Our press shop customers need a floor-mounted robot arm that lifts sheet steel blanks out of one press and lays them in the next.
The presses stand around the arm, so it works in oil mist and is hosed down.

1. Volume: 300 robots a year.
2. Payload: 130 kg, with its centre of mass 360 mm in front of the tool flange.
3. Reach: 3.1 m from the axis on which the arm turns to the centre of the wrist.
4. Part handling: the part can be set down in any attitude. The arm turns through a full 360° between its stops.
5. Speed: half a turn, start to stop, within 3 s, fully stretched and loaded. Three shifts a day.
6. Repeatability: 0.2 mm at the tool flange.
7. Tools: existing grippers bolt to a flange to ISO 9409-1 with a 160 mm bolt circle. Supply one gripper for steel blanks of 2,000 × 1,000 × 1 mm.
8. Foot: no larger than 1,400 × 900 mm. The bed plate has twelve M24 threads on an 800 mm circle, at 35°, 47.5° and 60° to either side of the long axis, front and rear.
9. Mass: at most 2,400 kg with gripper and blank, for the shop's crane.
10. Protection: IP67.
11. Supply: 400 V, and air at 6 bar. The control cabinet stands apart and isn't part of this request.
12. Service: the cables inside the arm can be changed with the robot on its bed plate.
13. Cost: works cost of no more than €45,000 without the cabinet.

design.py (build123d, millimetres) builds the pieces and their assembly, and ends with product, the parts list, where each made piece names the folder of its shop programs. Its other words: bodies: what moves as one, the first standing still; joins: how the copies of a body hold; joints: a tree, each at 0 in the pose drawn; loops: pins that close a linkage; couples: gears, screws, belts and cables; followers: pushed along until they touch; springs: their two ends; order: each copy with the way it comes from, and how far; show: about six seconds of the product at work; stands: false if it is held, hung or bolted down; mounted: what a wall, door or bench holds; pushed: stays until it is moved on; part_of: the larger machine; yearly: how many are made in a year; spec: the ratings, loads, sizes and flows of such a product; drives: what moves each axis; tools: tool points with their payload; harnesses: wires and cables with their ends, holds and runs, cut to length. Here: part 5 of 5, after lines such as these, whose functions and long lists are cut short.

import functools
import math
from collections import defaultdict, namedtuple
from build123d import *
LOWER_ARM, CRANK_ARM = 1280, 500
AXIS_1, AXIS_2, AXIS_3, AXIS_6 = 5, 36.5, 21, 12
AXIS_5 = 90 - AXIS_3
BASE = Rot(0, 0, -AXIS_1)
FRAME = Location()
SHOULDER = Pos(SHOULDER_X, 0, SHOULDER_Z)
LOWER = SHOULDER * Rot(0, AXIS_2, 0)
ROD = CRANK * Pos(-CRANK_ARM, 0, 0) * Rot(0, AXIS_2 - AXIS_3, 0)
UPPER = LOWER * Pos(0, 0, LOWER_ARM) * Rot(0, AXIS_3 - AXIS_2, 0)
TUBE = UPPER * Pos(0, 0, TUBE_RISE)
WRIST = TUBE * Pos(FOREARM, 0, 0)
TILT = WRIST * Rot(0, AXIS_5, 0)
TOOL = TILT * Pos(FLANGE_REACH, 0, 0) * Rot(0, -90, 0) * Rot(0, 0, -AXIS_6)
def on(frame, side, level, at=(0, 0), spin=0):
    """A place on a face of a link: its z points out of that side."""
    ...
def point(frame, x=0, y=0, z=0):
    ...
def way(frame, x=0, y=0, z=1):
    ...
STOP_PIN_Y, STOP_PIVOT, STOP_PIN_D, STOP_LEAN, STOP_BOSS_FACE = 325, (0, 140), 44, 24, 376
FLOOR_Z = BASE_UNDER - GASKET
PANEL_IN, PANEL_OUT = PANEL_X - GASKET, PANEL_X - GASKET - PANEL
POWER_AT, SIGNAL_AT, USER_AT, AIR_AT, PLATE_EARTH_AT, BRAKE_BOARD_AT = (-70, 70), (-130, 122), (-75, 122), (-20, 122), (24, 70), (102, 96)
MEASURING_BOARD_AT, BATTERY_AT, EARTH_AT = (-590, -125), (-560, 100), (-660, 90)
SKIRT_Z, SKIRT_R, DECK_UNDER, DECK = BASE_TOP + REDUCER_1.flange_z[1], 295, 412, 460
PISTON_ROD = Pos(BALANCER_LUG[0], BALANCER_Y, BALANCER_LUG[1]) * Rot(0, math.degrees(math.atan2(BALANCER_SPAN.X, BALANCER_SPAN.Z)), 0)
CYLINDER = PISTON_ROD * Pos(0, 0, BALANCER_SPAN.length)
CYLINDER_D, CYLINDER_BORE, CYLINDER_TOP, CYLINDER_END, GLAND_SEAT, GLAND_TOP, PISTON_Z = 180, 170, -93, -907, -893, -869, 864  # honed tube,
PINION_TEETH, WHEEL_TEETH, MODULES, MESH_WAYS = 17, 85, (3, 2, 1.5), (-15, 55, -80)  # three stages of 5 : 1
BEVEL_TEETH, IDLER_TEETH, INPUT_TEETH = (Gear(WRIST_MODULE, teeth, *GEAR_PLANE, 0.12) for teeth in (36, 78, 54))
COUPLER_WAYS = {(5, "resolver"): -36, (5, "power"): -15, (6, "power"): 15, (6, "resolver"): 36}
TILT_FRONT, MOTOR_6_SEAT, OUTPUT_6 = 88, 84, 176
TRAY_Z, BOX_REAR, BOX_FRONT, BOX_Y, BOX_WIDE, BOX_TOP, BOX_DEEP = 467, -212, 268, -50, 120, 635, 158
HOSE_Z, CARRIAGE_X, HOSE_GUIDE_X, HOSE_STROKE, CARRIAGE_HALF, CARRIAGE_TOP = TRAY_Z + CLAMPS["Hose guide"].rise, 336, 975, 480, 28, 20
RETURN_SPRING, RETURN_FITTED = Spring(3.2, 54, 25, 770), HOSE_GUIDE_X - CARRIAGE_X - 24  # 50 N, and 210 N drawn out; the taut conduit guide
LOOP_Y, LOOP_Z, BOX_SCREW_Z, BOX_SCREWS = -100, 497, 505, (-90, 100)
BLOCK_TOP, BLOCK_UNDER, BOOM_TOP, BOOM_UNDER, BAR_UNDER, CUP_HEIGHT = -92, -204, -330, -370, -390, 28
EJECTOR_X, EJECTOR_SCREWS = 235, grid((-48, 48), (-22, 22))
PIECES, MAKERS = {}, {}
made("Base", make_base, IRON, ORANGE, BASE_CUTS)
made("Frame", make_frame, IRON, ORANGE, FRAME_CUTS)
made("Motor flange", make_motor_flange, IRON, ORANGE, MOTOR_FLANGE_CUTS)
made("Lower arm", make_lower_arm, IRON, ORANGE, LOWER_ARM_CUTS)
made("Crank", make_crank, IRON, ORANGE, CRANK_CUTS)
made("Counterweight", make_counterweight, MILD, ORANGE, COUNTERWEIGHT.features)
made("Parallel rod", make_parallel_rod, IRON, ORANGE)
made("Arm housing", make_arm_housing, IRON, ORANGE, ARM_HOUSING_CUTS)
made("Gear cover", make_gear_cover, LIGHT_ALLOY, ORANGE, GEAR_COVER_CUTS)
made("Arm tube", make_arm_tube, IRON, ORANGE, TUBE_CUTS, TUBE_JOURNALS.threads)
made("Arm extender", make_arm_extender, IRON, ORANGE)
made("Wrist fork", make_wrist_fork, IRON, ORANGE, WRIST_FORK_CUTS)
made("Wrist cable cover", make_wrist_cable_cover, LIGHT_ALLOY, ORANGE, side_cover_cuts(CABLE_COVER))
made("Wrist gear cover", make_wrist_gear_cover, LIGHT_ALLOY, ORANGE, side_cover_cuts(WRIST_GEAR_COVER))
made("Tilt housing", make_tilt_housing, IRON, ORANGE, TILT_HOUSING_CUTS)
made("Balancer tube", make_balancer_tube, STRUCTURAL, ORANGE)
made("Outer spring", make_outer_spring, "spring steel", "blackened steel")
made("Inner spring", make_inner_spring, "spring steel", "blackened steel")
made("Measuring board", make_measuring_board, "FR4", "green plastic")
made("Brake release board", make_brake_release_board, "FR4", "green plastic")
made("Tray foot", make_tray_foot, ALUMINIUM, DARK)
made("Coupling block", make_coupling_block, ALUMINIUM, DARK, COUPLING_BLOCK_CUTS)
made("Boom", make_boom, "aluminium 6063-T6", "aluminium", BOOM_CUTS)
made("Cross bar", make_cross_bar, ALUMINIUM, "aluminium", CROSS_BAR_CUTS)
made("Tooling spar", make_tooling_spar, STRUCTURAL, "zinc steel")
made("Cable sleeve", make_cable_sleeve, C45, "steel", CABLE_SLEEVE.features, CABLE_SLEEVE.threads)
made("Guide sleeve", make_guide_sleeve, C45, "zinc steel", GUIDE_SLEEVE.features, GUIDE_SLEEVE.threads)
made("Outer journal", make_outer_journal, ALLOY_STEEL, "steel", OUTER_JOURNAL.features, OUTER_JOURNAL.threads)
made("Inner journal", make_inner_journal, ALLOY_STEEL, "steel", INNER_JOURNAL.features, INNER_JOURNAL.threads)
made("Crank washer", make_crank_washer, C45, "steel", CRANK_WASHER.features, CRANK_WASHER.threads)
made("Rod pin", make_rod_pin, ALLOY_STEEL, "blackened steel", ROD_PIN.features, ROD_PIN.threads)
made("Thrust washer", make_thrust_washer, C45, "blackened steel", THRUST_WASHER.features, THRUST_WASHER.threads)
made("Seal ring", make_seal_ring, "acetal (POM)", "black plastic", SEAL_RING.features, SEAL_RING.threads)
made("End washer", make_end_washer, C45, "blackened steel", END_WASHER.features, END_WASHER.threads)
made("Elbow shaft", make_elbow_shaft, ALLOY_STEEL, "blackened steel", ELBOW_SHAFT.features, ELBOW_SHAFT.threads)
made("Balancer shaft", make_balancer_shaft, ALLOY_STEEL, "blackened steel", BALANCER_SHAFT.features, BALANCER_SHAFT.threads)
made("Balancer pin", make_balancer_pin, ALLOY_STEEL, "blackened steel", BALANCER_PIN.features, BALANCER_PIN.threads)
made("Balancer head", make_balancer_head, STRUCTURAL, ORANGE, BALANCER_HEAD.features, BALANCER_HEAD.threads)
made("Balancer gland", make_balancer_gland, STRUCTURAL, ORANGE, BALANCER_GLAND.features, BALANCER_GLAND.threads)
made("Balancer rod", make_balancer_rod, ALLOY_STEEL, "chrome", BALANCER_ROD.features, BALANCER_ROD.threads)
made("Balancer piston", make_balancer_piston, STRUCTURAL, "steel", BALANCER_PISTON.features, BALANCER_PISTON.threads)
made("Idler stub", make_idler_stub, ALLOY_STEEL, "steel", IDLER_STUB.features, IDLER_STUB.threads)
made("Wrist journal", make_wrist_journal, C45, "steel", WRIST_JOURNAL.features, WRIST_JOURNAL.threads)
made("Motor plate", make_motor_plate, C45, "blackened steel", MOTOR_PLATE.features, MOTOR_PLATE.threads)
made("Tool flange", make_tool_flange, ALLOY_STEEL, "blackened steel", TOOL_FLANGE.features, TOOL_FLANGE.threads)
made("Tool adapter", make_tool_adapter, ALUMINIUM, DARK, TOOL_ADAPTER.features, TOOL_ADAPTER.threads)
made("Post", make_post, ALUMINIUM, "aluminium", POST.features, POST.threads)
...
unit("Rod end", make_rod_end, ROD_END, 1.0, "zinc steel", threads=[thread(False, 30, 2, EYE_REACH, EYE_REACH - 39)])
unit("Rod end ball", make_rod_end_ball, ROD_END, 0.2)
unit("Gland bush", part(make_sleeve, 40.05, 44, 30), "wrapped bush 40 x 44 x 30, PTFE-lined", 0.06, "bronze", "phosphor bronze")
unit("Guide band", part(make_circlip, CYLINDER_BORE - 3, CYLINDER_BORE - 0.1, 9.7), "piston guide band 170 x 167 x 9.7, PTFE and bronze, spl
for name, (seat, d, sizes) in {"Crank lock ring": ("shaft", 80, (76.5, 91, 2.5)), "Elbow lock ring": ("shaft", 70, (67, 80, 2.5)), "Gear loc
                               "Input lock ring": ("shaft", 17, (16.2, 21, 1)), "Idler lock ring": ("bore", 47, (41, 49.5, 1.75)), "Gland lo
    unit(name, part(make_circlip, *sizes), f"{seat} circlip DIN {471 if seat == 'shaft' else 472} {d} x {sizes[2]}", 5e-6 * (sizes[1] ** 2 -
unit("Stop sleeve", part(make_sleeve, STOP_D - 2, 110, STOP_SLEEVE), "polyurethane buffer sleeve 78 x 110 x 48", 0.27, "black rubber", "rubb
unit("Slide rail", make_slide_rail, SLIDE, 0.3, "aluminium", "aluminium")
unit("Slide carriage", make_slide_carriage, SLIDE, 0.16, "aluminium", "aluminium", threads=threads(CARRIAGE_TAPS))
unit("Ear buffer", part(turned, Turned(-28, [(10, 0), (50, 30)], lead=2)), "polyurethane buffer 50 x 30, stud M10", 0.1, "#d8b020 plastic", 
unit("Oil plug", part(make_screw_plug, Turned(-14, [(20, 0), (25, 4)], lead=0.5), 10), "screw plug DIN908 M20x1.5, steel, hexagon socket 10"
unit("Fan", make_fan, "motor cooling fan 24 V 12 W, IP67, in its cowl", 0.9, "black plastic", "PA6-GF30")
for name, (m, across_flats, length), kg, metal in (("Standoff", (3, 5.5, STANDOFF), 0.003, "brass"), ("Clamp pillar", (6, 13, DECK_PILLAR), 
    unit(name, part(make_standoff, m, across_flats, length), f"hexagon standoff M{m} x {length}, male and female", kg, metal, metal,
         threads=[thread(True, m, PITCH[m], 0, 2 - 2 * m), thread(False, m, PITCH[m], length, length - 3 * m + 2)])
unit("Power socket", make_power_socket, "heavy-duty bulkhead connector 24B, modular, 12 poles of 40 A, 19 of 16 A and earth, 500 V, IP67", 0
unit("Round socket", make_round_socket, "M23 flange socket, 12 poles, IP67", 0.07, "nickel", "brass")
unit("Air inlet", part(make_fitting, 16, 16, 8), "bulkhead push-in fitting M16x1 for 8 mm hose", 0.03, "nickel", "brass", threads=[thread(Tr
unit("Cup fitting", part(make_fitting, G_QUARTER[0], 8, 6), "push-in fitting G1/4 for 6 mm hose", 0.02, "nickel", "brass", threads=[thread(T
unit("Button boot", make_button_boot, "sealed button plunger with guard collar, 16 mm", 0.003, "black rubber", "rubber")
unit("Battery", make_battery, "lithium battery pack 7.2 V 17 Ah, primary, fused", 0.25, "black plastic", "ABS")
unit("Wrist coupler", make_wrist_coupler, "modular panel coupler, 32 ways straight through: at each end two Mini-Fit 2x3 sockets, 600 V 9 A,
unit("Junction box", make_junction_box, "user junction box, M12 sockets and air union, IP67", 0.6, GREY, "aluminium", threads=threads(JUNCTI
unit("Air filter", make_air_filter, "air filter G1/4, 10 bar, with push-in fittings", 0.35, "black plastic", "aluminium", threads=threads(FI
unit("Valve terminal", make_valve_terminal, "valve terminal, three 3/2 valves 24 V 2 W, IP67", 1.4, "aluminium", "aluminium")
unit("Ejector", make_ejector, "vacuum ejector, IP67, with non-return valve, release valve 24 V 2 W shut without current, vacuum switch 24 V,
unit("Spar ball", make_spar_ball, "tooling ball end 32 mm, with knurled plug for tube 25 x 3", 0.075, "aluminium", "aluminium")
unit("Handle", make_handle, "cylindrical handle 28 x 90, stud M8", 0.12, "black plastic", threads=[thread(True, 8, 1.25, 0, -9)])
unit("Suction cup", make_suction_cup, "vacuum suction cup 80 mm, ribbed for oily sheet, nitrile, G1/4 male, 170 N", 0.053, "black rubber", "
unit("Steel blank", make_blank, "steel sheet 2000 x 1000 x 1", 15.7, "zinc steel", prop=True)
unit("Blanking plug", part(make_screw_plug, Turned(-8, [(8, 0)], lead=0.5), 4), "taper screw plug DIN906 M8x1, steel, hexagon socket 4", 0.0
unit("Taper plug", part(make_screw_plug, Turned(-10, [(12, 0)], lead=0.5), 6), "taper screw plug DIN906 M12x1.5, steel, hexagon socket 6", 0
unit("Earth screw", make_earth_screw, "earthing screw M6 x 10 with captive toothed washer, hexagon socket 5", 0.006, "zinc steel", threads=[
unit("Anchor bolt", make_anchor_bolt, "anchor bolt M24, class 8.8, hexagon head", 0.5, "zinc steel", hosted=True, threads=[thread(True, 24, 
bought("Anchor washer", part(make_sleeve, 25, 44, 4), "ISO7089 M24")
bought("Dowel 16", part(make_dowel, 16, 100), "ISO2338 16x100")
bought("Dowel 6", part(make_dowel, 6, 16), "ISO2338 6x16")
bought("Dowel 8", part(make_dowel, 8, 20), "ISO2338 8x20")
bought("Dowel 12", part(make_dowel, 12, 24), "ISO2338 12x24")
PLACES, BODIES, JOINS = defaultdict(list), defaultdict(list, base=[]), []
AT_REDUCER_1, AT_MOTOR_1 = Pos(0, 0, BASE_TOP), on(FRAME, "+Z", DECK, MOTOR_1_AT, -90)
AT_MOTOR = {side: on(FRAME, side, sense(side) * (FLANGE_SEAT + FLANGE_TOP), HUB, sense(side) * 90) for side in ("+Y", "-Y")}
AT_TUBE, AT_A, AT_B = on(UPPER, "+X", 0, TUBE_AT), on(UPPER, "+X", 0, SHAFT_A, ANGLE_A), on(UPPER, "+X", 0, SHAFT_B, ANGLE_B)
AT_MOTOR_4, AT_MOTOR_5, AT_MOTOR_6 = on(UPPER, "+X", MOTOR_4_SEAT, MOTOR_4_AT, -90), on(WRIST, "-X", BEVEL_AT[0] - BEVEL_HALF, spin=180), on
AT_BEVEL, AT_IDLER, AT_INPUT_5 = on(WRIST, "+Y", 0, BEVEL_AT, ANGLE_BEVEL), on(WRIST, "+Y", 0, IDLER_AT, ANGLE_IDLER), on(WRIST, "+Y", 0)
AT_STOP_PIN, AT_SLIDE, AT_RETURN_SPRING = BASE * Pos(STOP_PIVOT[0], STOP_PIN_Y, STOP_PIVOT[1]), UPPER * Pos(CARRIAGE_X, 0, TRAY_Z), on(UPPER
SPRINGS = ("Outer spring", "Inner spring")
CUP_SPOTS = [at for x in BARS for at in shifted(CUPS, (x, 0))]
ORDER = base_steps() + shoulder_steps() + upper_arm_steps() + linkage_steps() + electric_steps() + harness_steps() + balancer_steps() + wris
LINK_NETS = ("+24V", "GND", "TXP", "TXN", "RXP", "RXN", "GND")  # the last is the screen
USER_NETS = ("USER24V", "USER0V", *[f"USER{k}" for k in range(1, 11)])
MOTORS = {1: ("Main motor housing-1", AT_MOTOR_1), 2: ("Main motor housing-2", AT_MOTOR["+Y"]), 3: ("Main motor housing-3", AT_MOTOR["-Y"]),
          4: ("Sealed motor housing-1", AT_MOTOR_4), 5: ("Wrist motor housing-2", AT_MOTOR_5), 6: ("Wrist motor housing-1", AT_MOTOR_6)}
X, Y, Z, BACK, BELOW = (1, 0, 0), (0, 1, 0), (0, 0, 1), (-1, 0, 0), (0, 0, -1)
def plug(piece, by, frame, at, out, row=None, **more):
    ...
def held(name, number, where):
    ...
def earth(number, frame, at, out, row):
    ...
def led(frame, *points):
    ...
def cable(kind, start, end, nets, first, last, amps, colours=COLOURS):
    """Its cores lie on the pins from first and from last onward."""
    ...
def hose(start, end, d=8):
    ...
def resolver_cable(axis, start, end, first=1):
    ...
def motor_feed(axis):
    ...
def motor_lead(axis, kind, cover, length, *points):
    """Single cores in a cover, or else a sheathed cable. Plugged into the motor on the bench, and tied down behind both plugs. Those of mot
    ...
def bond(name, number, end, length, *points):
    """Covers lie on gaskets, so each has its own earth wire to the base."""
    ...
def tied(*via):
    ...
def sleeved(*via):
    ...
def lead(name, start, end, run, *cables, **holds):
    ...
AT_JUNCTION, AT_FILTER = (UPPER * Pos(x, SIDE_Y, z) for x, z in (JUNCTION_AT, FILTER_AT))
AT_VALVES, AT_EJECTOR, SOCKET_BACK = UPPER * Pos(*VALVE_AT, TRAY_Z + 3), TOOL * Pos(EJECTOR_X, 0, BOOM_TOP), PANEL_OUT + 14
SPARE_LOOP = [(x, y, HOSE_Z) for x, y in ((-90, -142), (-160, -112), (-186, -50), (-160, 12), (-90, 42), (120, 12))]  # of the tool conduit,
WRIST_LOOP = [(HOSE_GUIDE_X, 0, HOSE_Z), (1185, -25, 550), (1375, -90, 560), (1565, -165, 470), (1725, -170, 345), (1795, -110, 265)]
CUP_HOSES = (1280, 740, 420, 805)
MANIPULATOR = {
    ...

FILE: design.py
    "runs": [tied("power", 205, "panel"), ["user", 220, "panel"], ["air", 200, "panel"], tied("brake supply", 210, "panel"), tied("brakes", 190, "panel"),
             ["earth", 230, *led(BASE, (-615, 70, 105), (-615, 15, 62)), "panel"], ["bond", 225, *led(BASE, (-590, 75, 110), (-605, 18, 66)), "panel"],
             *[[f"board {k}", length, *led(BASE, (x, -130, 95), (-630, -50, 70)), "panel"] for k, x, length in ((1, -615, 265), (2, -590, 275), (3, -565, 295))], ["panel", 103, "base"],
             sleeved("base", 1125, *led(BASE, (-290, 25, 52), (-160, 110, 40), (-40, 115, 40), (0, 35, 70), (0, 0, 230)), *led(FRAME, (0, 0, 450), (40, 0, 555)), "deck"), sleeved("deck", 40, "frame"),
             sleeved("frame", 620, *led(FRAME, (255, 60, 545), (190, 120, 495), (20, 95, 478), (-80, 90, 482)), "power 1"),
             ["frame", 515, *led(FRAME, (245, 55, 555), (180, 100, 515), (20, 80, 498), (-50, 84, 516)), "resolver 1"],
             sleeved("frame", 865, *led(FRAME, (245, -50, 540), (180, -110, 480), (-120, -110, 472), (-220, -10, 490), (-224, 90, 600)), "fan"),
             *[run for axis, s in ((2, 1), (3, -1)) for run in (
                 sleeved("frame", 680, *led(FRAME, (265 - 15 * s, s * 80, 565), (282 - 20 * s, s * 330, 555), (300 - 28 * s, s * 430, 600), (300 - 28 * s, s * 475, 682)), f"power {axis}"),
                 ["frame", 695, *led(FRAME, (265 + 15 * s, s * 80, 565), (282 + 20 * s, s * 330, 555), (300 + 24 * s, s * 440, 600), (300 + 24 * s, s * 495, 682)), f"resolver {axis}"])],
             sleeved("frame", 790, *led(FRAME, (290, 0, 660), (300, 0, 800)), *led(LOWER, (50, 20, 270)), "low"), ["low", 260, *led(LOWER, (85, 25, 330)), "arm earth"], sleeved("low", 415, "high"),
             sleeved("high", 545, *led(LOWER, (30, 10, 1100)), *led(UPPER, (-5, 0, -40)), "elbow"), sleeved("elbow", 390, *led(UPPER, (-25, 0, 120), (-90, 0, 132), (-220, 0, 100)), "tail"),
             sleeved("tail", 395, *led(UPPER, (-380, 55, 98), (-345, 135, 90), (-235, 200, 72)), "power 4"),
             ["tail", 440, *led(UPPER, (-372, 50, 104), (-335, 120, 92), (-200, 175, 68), (-150, 208, 80)), "resolver 4"],
             ["tail", 150, "junction"], ["tail", 145, "junction air"], sleeved("tail", 175, *led(UPPER, (-410, 0, 118)), "rear"),
             sleeved("rear", 1360, *led(TUBE, (-420, 0, -30), (-340, 0, 8), (300, 0, 25)), "tube"), ["tube", 48, "gland"], tied("gland", 352, *led(WRIST, (-550, -22, 10), (-470, -62, 25)), "wrist"),
             *[["wrist", length, *led(WRIST, (-228, -118, 15 + z / 2)), f"{kind} {axis}"] for ((axis, kind), z), length in zip(COUPLER_WAYS.items(), (182, 170, 162, 165))]],
    "wires": [*[wire for axis in MOTORS for wire in motor_feed(axis)],
              ["+24V", "power.25", "brake supply.1", "0.75 mm2 600 V red", 1], ["RELEASE", "power.26", "brake supply.2", "0.75 mm2 600 V orange", 4],
              ["GND", "power.27", "brake supply.3", "0.75 mm2 600 V blue", 2], ["GND", "power.28", "brake supply.4", "0.75 mm2 600 V blue", 2],
              ["FAN24V", "power.29", "fan.1", "0.5 mm2 PTFE flex 600 V red", 0.5], ["FAN0V", "power.30", "fan.2", "0.5 mm2 PTFE flex 600 V blue", 0.5],
              ["PE", "power.32", "earth.1", "10 mm2 flex green-yellow"], ["PE", "bond.1", "arm earth.1", "6 mm2 PTFE flex 600 V green-yellow"]],
    "cables": [*[resolver_cable(axis, f"board {(axis + 1) // 2}", f"resolver {axis}", 10 - 9 * (axis % 2)) for axis in MOTORS],
               cable("12x0.25 screened robot cable", "user", "junction", USER_NETS, 1, 1, 0.4), hose("air", "junction air")]}
HARNESSES = [
    MANIPULATOR,
    motor_lead(5, "power", "sleeve", 405, (-70, -148, -35), (-100, -148, -62), (-180, -148, -58), (-235, -125, -30), (-300, -82, -28), (-352, -74, -24)),
    motor_lead(5, "resolver", None, 510, (-62, -148, -62), (-100, -148, -95), (-175, -150, -62), (-232, -130, -34), (-290, -76, -46), (-345, -66, -58), (-368, -65, -30)),
    motor_lead(6, "power", "sleeve", 195, (-40, -152, 8), (-8, -125, -2), (-8, -85, -8)),
    motor_lead(6, "resolver", "grey braid", 220, (-35, -152, 30), (7, -128, 4), (8, -88, -6)),
    bond("Plate bond", 1, earth(6, BASE, (PANEL_IN, *PLATE_EARTH_AT), Z, X), 355, (-715, 28, 125), (-670, 80, 140)),
    bond("Cover bond", 2, earth(7, BASE, (*EARTH_AT, FLOOR_Z), X, Z), 230, (-622, 105, 100), (-615, 92, 40)),
    lead("Measuring link", plug("Connector plate-1", "M23 12", BASE, (SOCKET_BACK, *SIGNAL_AT), X, drawn="Round socket-1"), {"board": "Measuring board-1", "ref": "J1"},
         ["a", 150, "b"], {**cable("3x2x0.14 screened cable", "a", "b", LINK_NETS, 1, 1, 0.3), "d": 5.2}),
    {"name": "Battery lead", "after": "Suction cup-1", "ends": {"a": plug("Battery-1", "lead", BASE * Pos(*BATTERY_AT, FLOOR_Z), (-15, -8, 36), Z, Y), "b": {"board": "Measuring board-1", "ref": "J4"}},
     "runs": [{"via": ["a", 275, *led(BASE, (-555, 55, 95), (-530, -50, 95)), "b"], "cover": "twisted"}], "wires": [["BATTERY", "a.1", "b.1", "AWG24 red", 0.05], ["GND", "a.2", "b.2", "AWG24 black", 0.05]]},
    lead("Filter feed", plug("Junction box-1", "fitting", AT_JUNCTION, (42, 10, 28), X), plug("Air filter-1", "fitting", AT_FILTER, (-32, 10, 5), BACK),
         {"via": ["a", 540, *led(UPPER, (-240, -155, 150), (-120, -155, 170), (40, -155, 150)), "b"], "cover": "sleeve"}, hose("a", "b")),
    lead("Filter return", plug("Junction box-1", "fitting", AT_JUNCTION, (42, 26, 28), X), plug("Air filter-1", "fitting", AT_FILTER, (-32, 26, 5), BACK),
         {"via": ["a", 535, *led(UPPER, (-240, -140, 142), (-120, -140, 158), (40, -140, 145)), "b"], "cover": "sleeve"}, hose("a", "b")),
    lead("Valve air", plug("Junction box-1", "fitting", AT_JUNCTION, (-42, 14, 20), BACK), plug("Valve terminal-1", "fitting", AT_VALVES, (-42, -5, 20), BACK),
         {"via": ["a", 1120, *led(UPPER, (-589, -142, 190), (-541, -122, 325), (-376, -110, 440), (BOX_REAR, -108, LOOP_Z)), "b"], "cover": "sleeve"}, hose("a", "b")),
    lead("Valve signals", plug("Junction box-1", "M12 12", AT_JUNCTION, (-42, 38, 20), BACK), plug("Valve terminal-1", "M12 12", AT_VALVES, (-42, 21, 20), BACK),
         {"via": ["a", 1025, *led(UPPER, (-580, -120, 190), (-535, -100, 315), (-376, -88, 448), (BOX_REAR, -82, LOOP_Z)), "b"], "cover": "sleeve"},
         cable("12x0.25 screened robot cable", "a", "b", USER_NETS, 1, 1, 0.4)),
    lead("Tool conduit", plug("Valve terminal-1", "mould", AT_VALVES, (-42, -43, HOSE_Z - TRAY_Z - 3), BACK), plug("Ejector-1", "mould", AT_EJECTOR, (0, 0, 210), Z),
         {"via": ["a", 990, *led(UPPER, *SPARE_LOOP), "carriage", 1845, *led(UPPER, *WRIST_LOOP), "b"], "cover": "conduit 29"},
         hose("a", "b", 12), cable("4x0.34 robot cable", "a", "b", USER_NETS[:4], 1, 1, 0.2), carriage=held("Hose clamp", 1, "carriage")),
    *[lead(f"Cup hose {k + 1}", plug("Ejector-1", "fitting", AT_EJECTOR, (18 * (k // 2) - 27, math.copysign(32, y), 30 + 30 * (abs(x) > 500)), (0, y, 0)), plug(f"Cup fitting-{k + 1}", "fitting", TOOL, (x, y, BOOM_UNDER + 18), Z),
           ["a", CUP_HOSES[k // 2], *led(TOOL, ((x + EJECTOR_X) / 2, (0.35 if abs(x) > 500 else 0.6) * y, BOOM_TOP + 55), (x - math.copysign(40, x), 0.92 * y, BOOM_TOP + 45)), "b"], hose("a", "b", 6)) for k, (x, y) in enumerate(CUP_SPOTS)],
]


# ---------------------------------------------------------------- motion
RATIO_1, CENTRE_GEAR_RATIO, RATIO_2, RATIO_5, RATIO_6 = 175, 21, 185, 121, 81
DRAWN_OUT = {"hose slide": HOSE_STROKE}


def hinge(name, parent, body, place, limits=None, **more):
    return {"name": name, "type": "hinge", "on": parent, "moves": body, "at": point(place), "axis": way(place), **({"range": limits} if limits else {}), **more}


def couple(follows, drive, ratio, follower, driver, **more):
    return {"follows": follows, "drive": drive, "ratio": ratio, "between": [follower, driver], **more}


def drive(axis, size, number, rated, peak, speed):
    return {"joint": f"axis {axis}", "by": [f"{size} motor stator-{number}", f"{size} motor rotor-{number}"], "rated": rated, "peak": peak, "speed": speed, "brake": True}


JOINTS = [
    hinge("axis 1", "base", "frame", Pos(0, 0, SKIRT_Z), [-180 - AXIS_1, 180 - AXIS_1]),
    hinge("stop pin", "base", "stop pin", on(AT_STOP_PIN, "+Y", 0), [-2 * STOP_LEAN, 0]),
    hinge("axis 2", "frame", "lower arm", on(SHOULDER, "+Y", 0), [-42 - AXIS_2, 85 - AXIS_2], after={"axis 3": 0}),
    hinge("axis 3", "frame", "crank", on(SHOULDER, "+Y", 0), [-20 - AXIS_3, 120 - AXIS_3], after={"axis 2": 50 - AXIS_2}),  # the controller keeps the elbow from 20 to 160 degrees
    hinge("elbow", "lower arm", "upper arm", on(UPPER, "+Y", 0)),
    hinge("rod foot", "crank", "rod", on(ROD, "+Y", 0)),
    hinge("axis 4", "upper arm", "tube", AT_TUBE, [-300, 300], after=DRAWN_OUT),
    hinge("axis 5", "tube", "tilt", AT_INPUT_5, [-120 - AXIS_5, 120 - AXIS_5], after={**DRAWN_OUT, "axis 6": 90 - AXIS_6}),  # this tool clears the arm only when its boom lies across it
    hinge("axis 6", "tilt", "flange", on(TILT, "+X", OUTPUT_6), [-300 - AXIS_6, 300 - AXIS_6], after=DRAWN_OUT),
    {"name": "hose slide", "type": "slide", "on": "upper arm", "moves": "carriage", "at": point(AT_SLIDE, z=9), "axis": way(UPPER, *X), "range": [0, HOSE_STROKE]},
    hinge("balancer foot", "frame", "piston", on(PISTON_ROD, "+Y", 0)),
    {"name": "balancer stroke", "type": "slide", "on": "piston", "moves": "cylinder", "at": point(CYLINDER, 0, 0, GLAND_TOP), "axis": way(CYLINDER), "range": [-72, 226]},
    hinge("centre gear", "base", "centre gear", AT_REDUCER_1),
    hinge("rotor 1", "frame", "rotor 1", AT_MOTOR_1),
    hinge("rotor 2", "frame", "rotor 2", AT_MOTOR["+Y"]),
    hinge("rotor 3", "frame", "rotor 3", AT_MOTOR["-Y"]),
    hinge("output pinion", "upper arm", "output pinion", AT_A),
    hinge("middle pinion", "upper arm", "middle pinion", AT_B),
    hinge("rotor 4", "upper arm", "rotor 4", AT_MOTOR_4),
    hinge("input 5", "tube", "input 5", AT_INPUT_5),
    hinge("idler", "tube", "idler", AT_IDLER),
    hinge("bevel shaft", "tube", "bevel shaft", AT_BEVEL),
    hinge("rotor 5", "tube", "rotor 5", AT_MOTOR_5),
    hinge("rotor 6", "tilt", "rotor 6", AT_MOTOR_6),
]
STAGE = -WHEEL_TEETH / PINION_TEETH
COUPLES = [
    couple("centre gear", "axis 1", CENTRE_GEAR_RATIO + 1, "Centre gear-1", "Axis 1 reducer case-1", unit=True),
    couple("rotor 1", "centre gear", -RATIO_1 / (CENTRE_GEAR_RATIO + 1), "Axis 1 input pinion-1", "Centre gear-1", unit=True),
    couple("rotor 2", "axis 2", RATIO_2, "Shoulder input pinion-1", "Shoulder reducer spur gear-1", unit=True),
    couple("rotor 3", "axis 3", -RATIO_2, "Shoulder input pinion-2", "Shoulder reducer spur gear-3", unit=True),
    couple("output pinion", "axis 4", STAGE, "Output pinion-1", "Tube wheel-1"),
    couple("middle pinion", "output pinion", STAGE, "Middle pinion-1", "Middle wheel-1"),
    couple("rotor 4", "middle pinion", STAGE, "Motor pinion-1", "First wheel-1"),
    couple("input 5", "axis 5", RATIO_5, "Axis 5 input shaft-1", "Axis 5 reducer spur gear-1", unit=True),
    couple("idler", "input 5", -INPUT_TEETH.teeth / IDLER_TEETH.teeth, "Idler-1", "Input wheel-1"),
    couple("bevel shaft", "idler", -IDLER_TEETH.teeth / BEVEL_TEETH.teeth, "Bevel pinion-1", "Idler-1"),
    couple("rotor 5", "bevel shaft", -1, "Bevel input gear-1", "Bevel output shaft-1", unit=True),
    couple("rotor 6", "axis 6", -RATIO_6, "Axis 6 input pinion-1", "Axis 6 reducer spur gear-1", unit=True),
]


def pose(seconds, *angles):
    return {"move": {f"axis {k}": angle for k, angle in enumerate(angles, 1)}, "seconds": seconds}

def copies(name):
    piece = MAKERS[name]()
    return [place * piece for place in PLACES[name]]


if __name__ == "__main__":
    assembly = Compound(children=[
        *copies("Axis 1 reducer case"),  # Axis 1 reducer case
        *copies("Axis 1 reducer carrier"),  # Axis 1 reducer carrier
        *copies("Axis 1 reducer spur gear"),  # Axis 1 reducer spur gear
        *copies("O-ring 439"),  # O-ring 439
        *copies("O-ring 220"),  # O-ring 220
        *copies("O-ring 280"),  # O-ring 280
        *copies("Centre gear"),  # Centre gear
        *copies("Bearing 61830 outer ring"),  # Bearing 61830 outer ring
        *copies("Bearing 61830 inner ring"),  # Bearing 61830 inner ring
        *copies("Frame"),  # Frame
        *copies("Screw M16x60"),  # Screw M16x60
        *copies("Base"),  # Base
        *copies("Guide sleeve"),  # Guide sleeve
        *copies("Cable sleeve"),  # Cable sleeve
        *copies("Stop pin"),  # Stop pin
        *copies("Dowel 16"),  # Dowel 16
        *copies("Taper plug"),  # Taper plug
        *copies("Earth screw"),  # Earth screw
        *copies("Screw M16x70"),  # Screw M16x70
        *copies("Axis 1 seal"),  # Axis 1 seal
        *copies("Main motor housing"),  # Main motor housing
        *copies("Main motor cap"),  # Main motor cap
        *copies("Main motor stator"),  # Main motor stator
        *copies("Main motor brake"),  # Main motor brake
        *copies("Main motor resolver"),  # Main motor resolver
        *copies("Main motor rotor"),  # Main motor rotor
        *copies("Axis 1 input pinion"),  # Axis 1 input pinion
        *copies("Screw M10x80"),  # Screw M10x80
        *copies("O-ring 170"),  # O-ring 170
        *copies("Screw M12x40"),  # Screw M12x40
        *copies("Fan"),  # Fan
        *copies("Screw M5x12"),  # Screw M5x12
        *copies("Oil plug"),  # Oil plug
        *copies("Crank"),  # Crank
        *copies("Outer journal"),  # Outer journal
        *copies("Inner journal"),  # Inner journal
        *copies("Bearing 6316 outer ring"),  # Bearing 6316 outer ring
        *copies("Bearing 6316 inner ring"),  # Bearing 6316 inner ring
        *copies("Bearing 6216 outer ring"),  # Bearing 6216 outer ring
        *copies("Bearing 6216 inner ring"),  # Bearing 6216 inner ring
        *copies("Crank washer"),  # Crank washer
        *copies("Crank lock ring"),  # Crank lock ring
        *copies("Lower arm"),  # Lower arm
        *copies("Large crank cap"),  # Large crank cap
        *copies("Small crank cap"),  # Small crank cap
        *copies("Stop sleeve"),  # Stop sleeve
        *copies("Shoulder reducer case"),  # Shoulder reducer case
        *copies("Shoulder reducer carrier"),  # Shoulder reducer carrier
        *copies("Shoulder reducer spur gear"),  # Shoulder reducer spur gear
        *copies("O-ring 339"),  # O-ring 339
        *copies("O-ring 215"),  # O-ring 215
        *copies("Screw M16x160"),  # Screw M16x160
        *copies("Motor flange"),  # Motor flange
        *copies("Screw M12x70"),  # Screw M12x70
        *copies("Screw M8x10"),  # Screw M8x10
        *copies("Shoulder input pinion"),  # Shoulder input pinion
        *copies("Ear buffer"),  # Ear buffer
        *copies("Arm tube"),  # Arm tube
        *copies("Front tube seal"),  # Front tube seal
        *copies("Bearing 32026 outer ring"),  # Bearing 32026 outer ring
        *copies("Bearing 32026 inner ring"),  # Bearing 32026 inner ring
        *copies("Eccentric sleeve"),  # Eccentric sleeve
        *copies("Eccentric tie"),  # Eccentric tie
        *copies("Eccentric cap"),  # Eccentric cap
        *copies("O-ring 57"),  # O-ring 57
        *copies("Bearing NJ203 outer ring"),  # Bearing NJ203 outer ring
        *copies("Bearing NJ203 inner ring"),  # Bearing NJ203 inner ring
        *copies("Bearing NJ205 outer ring"),  # Bearing NJ205 outer ring
        *copies("Bearing NJ205 inner ring"),  # Bearing NJ205 inner ring
        *copies("Arm housing"),  # Arm housing
        *copies("Bearing 32024 outer ring"),  # Bearing 32024 outer ring
        *copies("Bearing 32024 inner ring"),  # Bearing 32024 inner ring
        *copies("Preload ring"),  # Preload ring
        *copies("Key 12"),  # Key 12
        *copies("Tube wheel"),  # Tube wheel
        *copies("Lock nut KM22"),  # Lock nut KM22
        *copies("Middle pinion"),  # Middle pinion
        *copies("Key 6"),  # Key 6
        *copies("First wheel"),  # First wheel
        *copies("Output pinion"),  # Output pinion
        *copies("Key 8"),  # Key 8
        *copies("Middle wheel"),  # Middle wheel
        *copies("Dowel 8"),  # Dowel 8
        *copies("Gear cover"),  # Gear cover
        *copies("Screw M8x50"),  # Screw M8x50
        *copies("Screw M4x20"),  # Screw M4x20
        *copies("Rear tube seal"),  # Rear tube seal
        *copies("Sealed motor housing"),  # Sealed motor housing
        *copies("Wrist motor cap"),  # Wrist motor cap
        *copies("Wrist motor stator"),  # Wrist motor stator
        *copies("Wrist motor brake"),  # Wrist motor brake
        *copies("Wrist motor resolver"),  # Wrist motor resolver
        *copies("Wrist motor rotor"),  # Wrist motor rotor
        *copies("Motor pinion"),  # Motor pinion
        *copies("Key 5"),  # Key 5
        *copies("Screw M5x50"),  # Screw M5x50
        *copies("O-ring 80"),  # O-ring 80
        *copies("Screw M8x25"),  # Screw M8x25
        *copies("Blanking plug"),  # Blanking plug
        *copies("Tube liner"),  # Tube liner
        *copies("Screw M5x16"),  # Screw M5x16
        *copies("Elbow shaft"),  # Elbow shaft
        *copies("Elbow lock ring"),  # Elbow lock ring
        *copies("Elbow seal"),  # Elbow seal
        *copies("Bearing 30214 outer ring"),  # Bearing 30214 outer ring
        *copies("Bearing 30214 inner ring"),  # Bearing 30214 inner ring
        *copies("Lock nut KM14"),  # Lock nut KM14
        *copies("Balancer shaft"),  # Balancer shaft
        *copies("Elbow cap"),  # Elbow cap
        *copies("Balancer shaft seal"),  # Balancer shaft seal
        *copies("Parallel rod"),  # Parallel rod
        *copies("Bearing 22210 outer ring"),  # Bearing 22210 outer ring
        *copies("Bearing 22210 inner ring"),  # Bearing 22210 inner ring
        *copies("Seal ring"),  # Seal ring
        *copies("Thrust washer"),  # Thrust washer
        *copies("Rod pin"),  # Rod pin
        *copies("End washer"),  # End washer
        *copies("Screw M12x25"),  # Screw M12x25
        *copies("Counterweight"),  # Counterweight
        *copies("Screw M12x120"),  # Screw M12x120
        *copies("Connector plate"),  # Connector plate
        *copies("Power socket"),  # Power socket
        *copies("Round socket"),  # Round socket
        *copies("Screw M4x10"),  # Screw M4x10
        *copies("Air inlet"),  # Air inlet
        *copies("Button boot"),  # Button boot
        *copies("Standoff"),  # Standoff
        *copies("Brake release board"),  # Brake release board
        *copies("Screw M3x6"),  # Screw M3x6
        *copies("Bottom cover"),  # Bottom cover
        *copies("Clinch nut M4"),  # Clinch nut M4
        *copies("Clinch nut M6"),  # Clinch nut M6
        *copies("Bottom gasket"),  # Bottom gasket
        *copies("Measuring board"),  # Measuring board
        *copies("Battery"),  # Battery
        *copies("Panel gasket"),  # Panel gasket
        *copies("Screw M6x16"),  # Screw M6x16
        *copies("Arm extender"),  # Arm extender
        *copies("Screw M10x50"),  # Screw M10x50
        *copies("Base gland"),  # Base gland
        *copies("Clamp pillar"),  # Clamp pillar
        *copies("Deck clamp"),  # Deck clamp
        *copies("Screw M6x110"),  # Screw M6x110
        *copies("Arm clamp"),  # Arm clamp
        *copies("Screw M6x60"),  # Screw M6x60
        *copies("Elbow clamp"),  # Elbow clamp
        *copies("Screw M6x50"),  # Screw M6x50
        *copies("Tube clamp"),  # Tube clamp
        *copies("Screw M6x65"),  # Screw M6x65
        *copies("Wrist clamp"),  # Wrist clamp
        *copies("Screw M6x40"),  # Screw M6x40
        *copies("Wrist gland"),  # Wrist gland
        *copies("Balancer piston"),  # Balancer piston
        *copies("Spring guide"),  # Spring guide
        *copies("Balancer rod"),  # Balancer rod
        *copies("Guide band"),  # Guide band
        *copies("Balancer gland"),  # Balancer gland
        *copies("Gland bush"),  # Gland bush
        *copies("Rod wiper"),  # Rod wiper
        *copies("Balancer tube"),  # Balancer tube
        *copies("Balancer head"),  # Balancer head
        *copies("Outer spring"),  # Outer spring
        *copies("Inner spring"),  # Inner spring
        *copies("Gland lock ring"),  # Gland lock ring
        *copies("Rod end"),  # Rod end
        *copies("Rod end ball"),  # Rod end ball
        *copies("Balancer pin"),  # Balancer pin
        *copies("Tilt housing"),  # Tilt housing
        *copies("Bearing 6012 outer ring"),  # Bearing 6012 outer ring
        *copies("Bearing 6012 inner ring"),  # Bearing 6012 inner ring
        *copies("Dowel 6"),  # Dowel 6
        *copies("Motor plate"),  # Motor plate
        *copies("Wrist motor housing"),  # Wrist motor housing
        *copies("Axis 6 input pinion"),  # Axis 6 input pinion
        *copies("Screw M8x20"),  # Screw M8x20
        *copies("Axis 6 reducer case"),  # Axis 6 reducer case
        *copies("Axis 6 reducer carrier"),  # Axis 6 reducer carrier
        *copies("Axis 6 reducer spur gear"),  # Axis 6 reducer spur gear
        *copies("O-ring 155"),  # O-ring 155
        *copies("Screw M8x70"),  # Screw M8x70
        *copies("Tool flange"),  # Tool flange
        *copies("Screw M10x30"),  # Screw M10x30
        *copies("Wrist fork"),  # Wrist fork
        *copies("Screw M10x12"),  # Screw M10x12
        *copies("Axis 5 reducer case"),  # Axis 5 reducer case
        *copies("Axis 5 reducer carrier"),  # Axis 5 reducer carrier
        *copies("Axis 5 reducer spur gear"),  # Axis 5 reducer spur gear
        *copies("O-ring 181"),  # O-ring 181
        *copies("O-ring 132"),  # O-ring 132
        *copies("Bevel case"),  # Bevel case
        *copies("Bevel output shaft"),  # Bevel output shaft
        *copies("O-ring 131"),  # O-ring 131
        *copies("Wrist journal"),  # Wrist journal
        *copies("O-ring 55"),  # O-ring 55
        *copies("Idler"),  # Idler
        *copies("Bearing 6204 outer ring"),  # Bearing 6204 outer ring
        *copies("Bearing 6204 inner ring"),  # Bearing 6204 inner ring
        *copies("Idler lock ring"),  # Idler lock ring
        *copies("Screw M8x35"),  # Screw M8x35
        *copies("Screw M12x80"),  # Screw M12x80
        *copies("Journal liner"),  # Journal liner
        *copies("Screw M6x20"),  # Screw M6x20
        *copies("Bevel input gear"),  # Bevel input gear
        *copies("Bevel pinion"),  # Bevel pinion
        *copies("Gear lock ring"),  # Gear lock ring
        *copies("Idler stub"),  # Idler stub
        *copies("Wrist coupler"),  # Wrist coupler
        *copies("Screw M4x30"),  # Screw M4x30
        *copies("Axis 5 input shaft"),  # Axis 5 input shaft
        *copies("Input wheel"),  # Input wheel
        *copies("Wrist gear cover"),  # Wrist gear cover
        *copies("Shaft spacer"),  # Shaft spacer
        *copies("Bearing 6203 outer ring"),  # Bearing 6203 outer ring
        *copies("Bearing 6203 inner ring"),  # Bearing 6203 inner ring
        *copies("Input lock ring"),  # Input lock ring
        *copies("Bearing cap"),  # Bearing cap
        *copies("Screw M6x25"),  # Screw M6x25
        *copies("Screw M8x8"),  # Screw M8x8
        *copies("Screw M10x100"),  # Screw M10x100
        *copies("Side bracket"),  # Side bracket
        *copies("Junction box"),  # Junction box
        *copies("Air filter"),  # Air filter
        *copies("Hose rail"),  # Hose rail
        *copies("Bracket spacer"),  # Bracket spacer
        *copies("Screw M8x60"),  # Screw M8x60
        *copies("Tray spacer"),  # Tray spacer
        *copies("Tray foot"),  # Tray foot
        *copies("Dress tray"),  # Dress tray
        *copies("Valve terminal"),  # Valve terminal
        *copies("Screw M3x8"),  # Screw M3x8
        *copies("Slide rail"),  # Slide rail
        *copies("Slide carriage"),  # Slide carriage
        *copies("Screw M4x12"),  # Screw M4x12
        *copies("Hose clamp"),  # Hose clamp
        *copies("Screw M6x70"),  # Screw M6x70
        *copies("Return spring"),  # Return spring
        *copies("Hose guide"),  # Hose guide
        *copies("Screw M6x100"),  # Screw M6x100
        *copies("Anchor washer"),  # Anchor washer
        *copies("Anchor bolt"),  # Anchor bolt
        *copies("Tool adapter"),  # Tool adapter
        *copies("Dowel 12"),  # Dowel 12
        *copies("Spar clamp"),  # Spar clamp
        *copies("Tooling spar"),  # Tooling spar
        *copies("Spar ball"),  # Spar ball
        *copies("Screw M12x30"),  # Screw M12x30
        *copies("Coupling block"),  # Coupling block
        *copies("Screw M10x130"),  # Screw M10x130
        *copies("Handle"),  # Handle
        *copies("Post"),  # Post
        *copies("Boom"),  # Boom
        *copies("Screw M10x190"),  # Screw M10x190
        *copies("Cross bar"),  # Cross bar
        *copies("Screw M6x45"),  # Screw M6x45
        *copies("Ejector"),  # Ejector
        *copies("Conduit stay"),  # Conduit stay
        *copies("Screw M6x12"),  # Screw M6x12
        *copies("Cup fitting"),  # Cup fitting
        *copies("Suction cup"),  # Suction cup
        *copies("Dress box"),  # Dress box
        *copies("Lid gasket"),  # Lid gasket
        *copies("Base lid"),  # Base lid
        *copies("Wrist cable cover"),  # Wrist cable cover
        *copies("Screw M4x8"),  # Screw M4x8
        *copies("Steel blank"),  # Steel blank
    ])

product = {
    "name": "Six-axis parallel-rod press-tending robot, 130 kg, 3.1 m",
    "yearly": 300,
    "pieces": PIECES,
    "bodies": dict(BODIES),
    "joins": JOINS,
    "joints": JOINTS,
    "loops": [{"between": ["rod", "upper arm"], "at": point(ROD, 0, 0, LOWER_ARM), "axis": [0, 1, 0]},
              {"between": ["cylinder", "upper arm"], "at": point(CYLINDER), "axis": [0, 1, 0]}],
    "couples": COUPLES,
    "springs": [{"copy": f"{name}-1", "from": ["cylinder", point(CYLINDER, 0, 0, GLAND_TOP)], "to": ["piston", point(PISTON_ROD, 0, 0, PISTON_Z)]} for name in SPRINGS]
               + [{"copy": "Return spring-1", "from": ["carriage", point(AT_RETURN_SPRING)], "to": ["upper arm", point(AT_RETURN_SPRING, z=RETURN_FITTED)]}],
    "followers": [{"joint": "stop pin", "between": ["Stop pin-1", "Frame-1"], "pushed": True}],
    # Motor torque x ratio x 0.85 (0.9 for the spur train), or the reducer's rating where that is less.
    # The springs relieve axis 2, and the counterweight axis 3. Each motor drives its own axis only: the wrist axes aren't coupled
    "drives": [drive(1, "Main", 1, 4900, 12250, 110), drive(2, "Main", 2, 6290, 15725, 130), drive(3, "Main", 3, 6290, 15725, 130),
               drive(4, "Wrist", 1, 1010, 2700, 150), drive(5, "Wrist", 3, 1225, 3060, 120), drive(6, "Wrist", 2, 615, 1650, 240)],
    "tools": [{"on": "Tool flange-1", "at": point(TOOL, 0, 0, -360), "payload_kg": 130}],
    "harnesses": HARNESSES,
    "order": ORDER,
    "show": [pose(1, 0, -25, -15, 0, 15, 0), pose(1.3, 90, -40, -20, 20, 5, 80), pose(1.3, 170, -20, -5, 0, 5, 160),
             pose(1, 170, 25, 10, 0, -10, 160), pose(1.5, 60, -30, -15, -15, 0, 60), pose(1.2, 0, 0, 0, 0, 0, 0)],
    "stands": False,
    "mounted": ["Base-1"],  # its twelve M24 bolts go into the bed plate of the press line
    "part_of": "press line",
    "spec": {"grams": 1910000 + 55000, "volts": 400, "ip": 67, "mates": [["Tool flange-1", "PCD 160"]]},  # the robot, and an estimate for dress pack, suction frame and blank
}
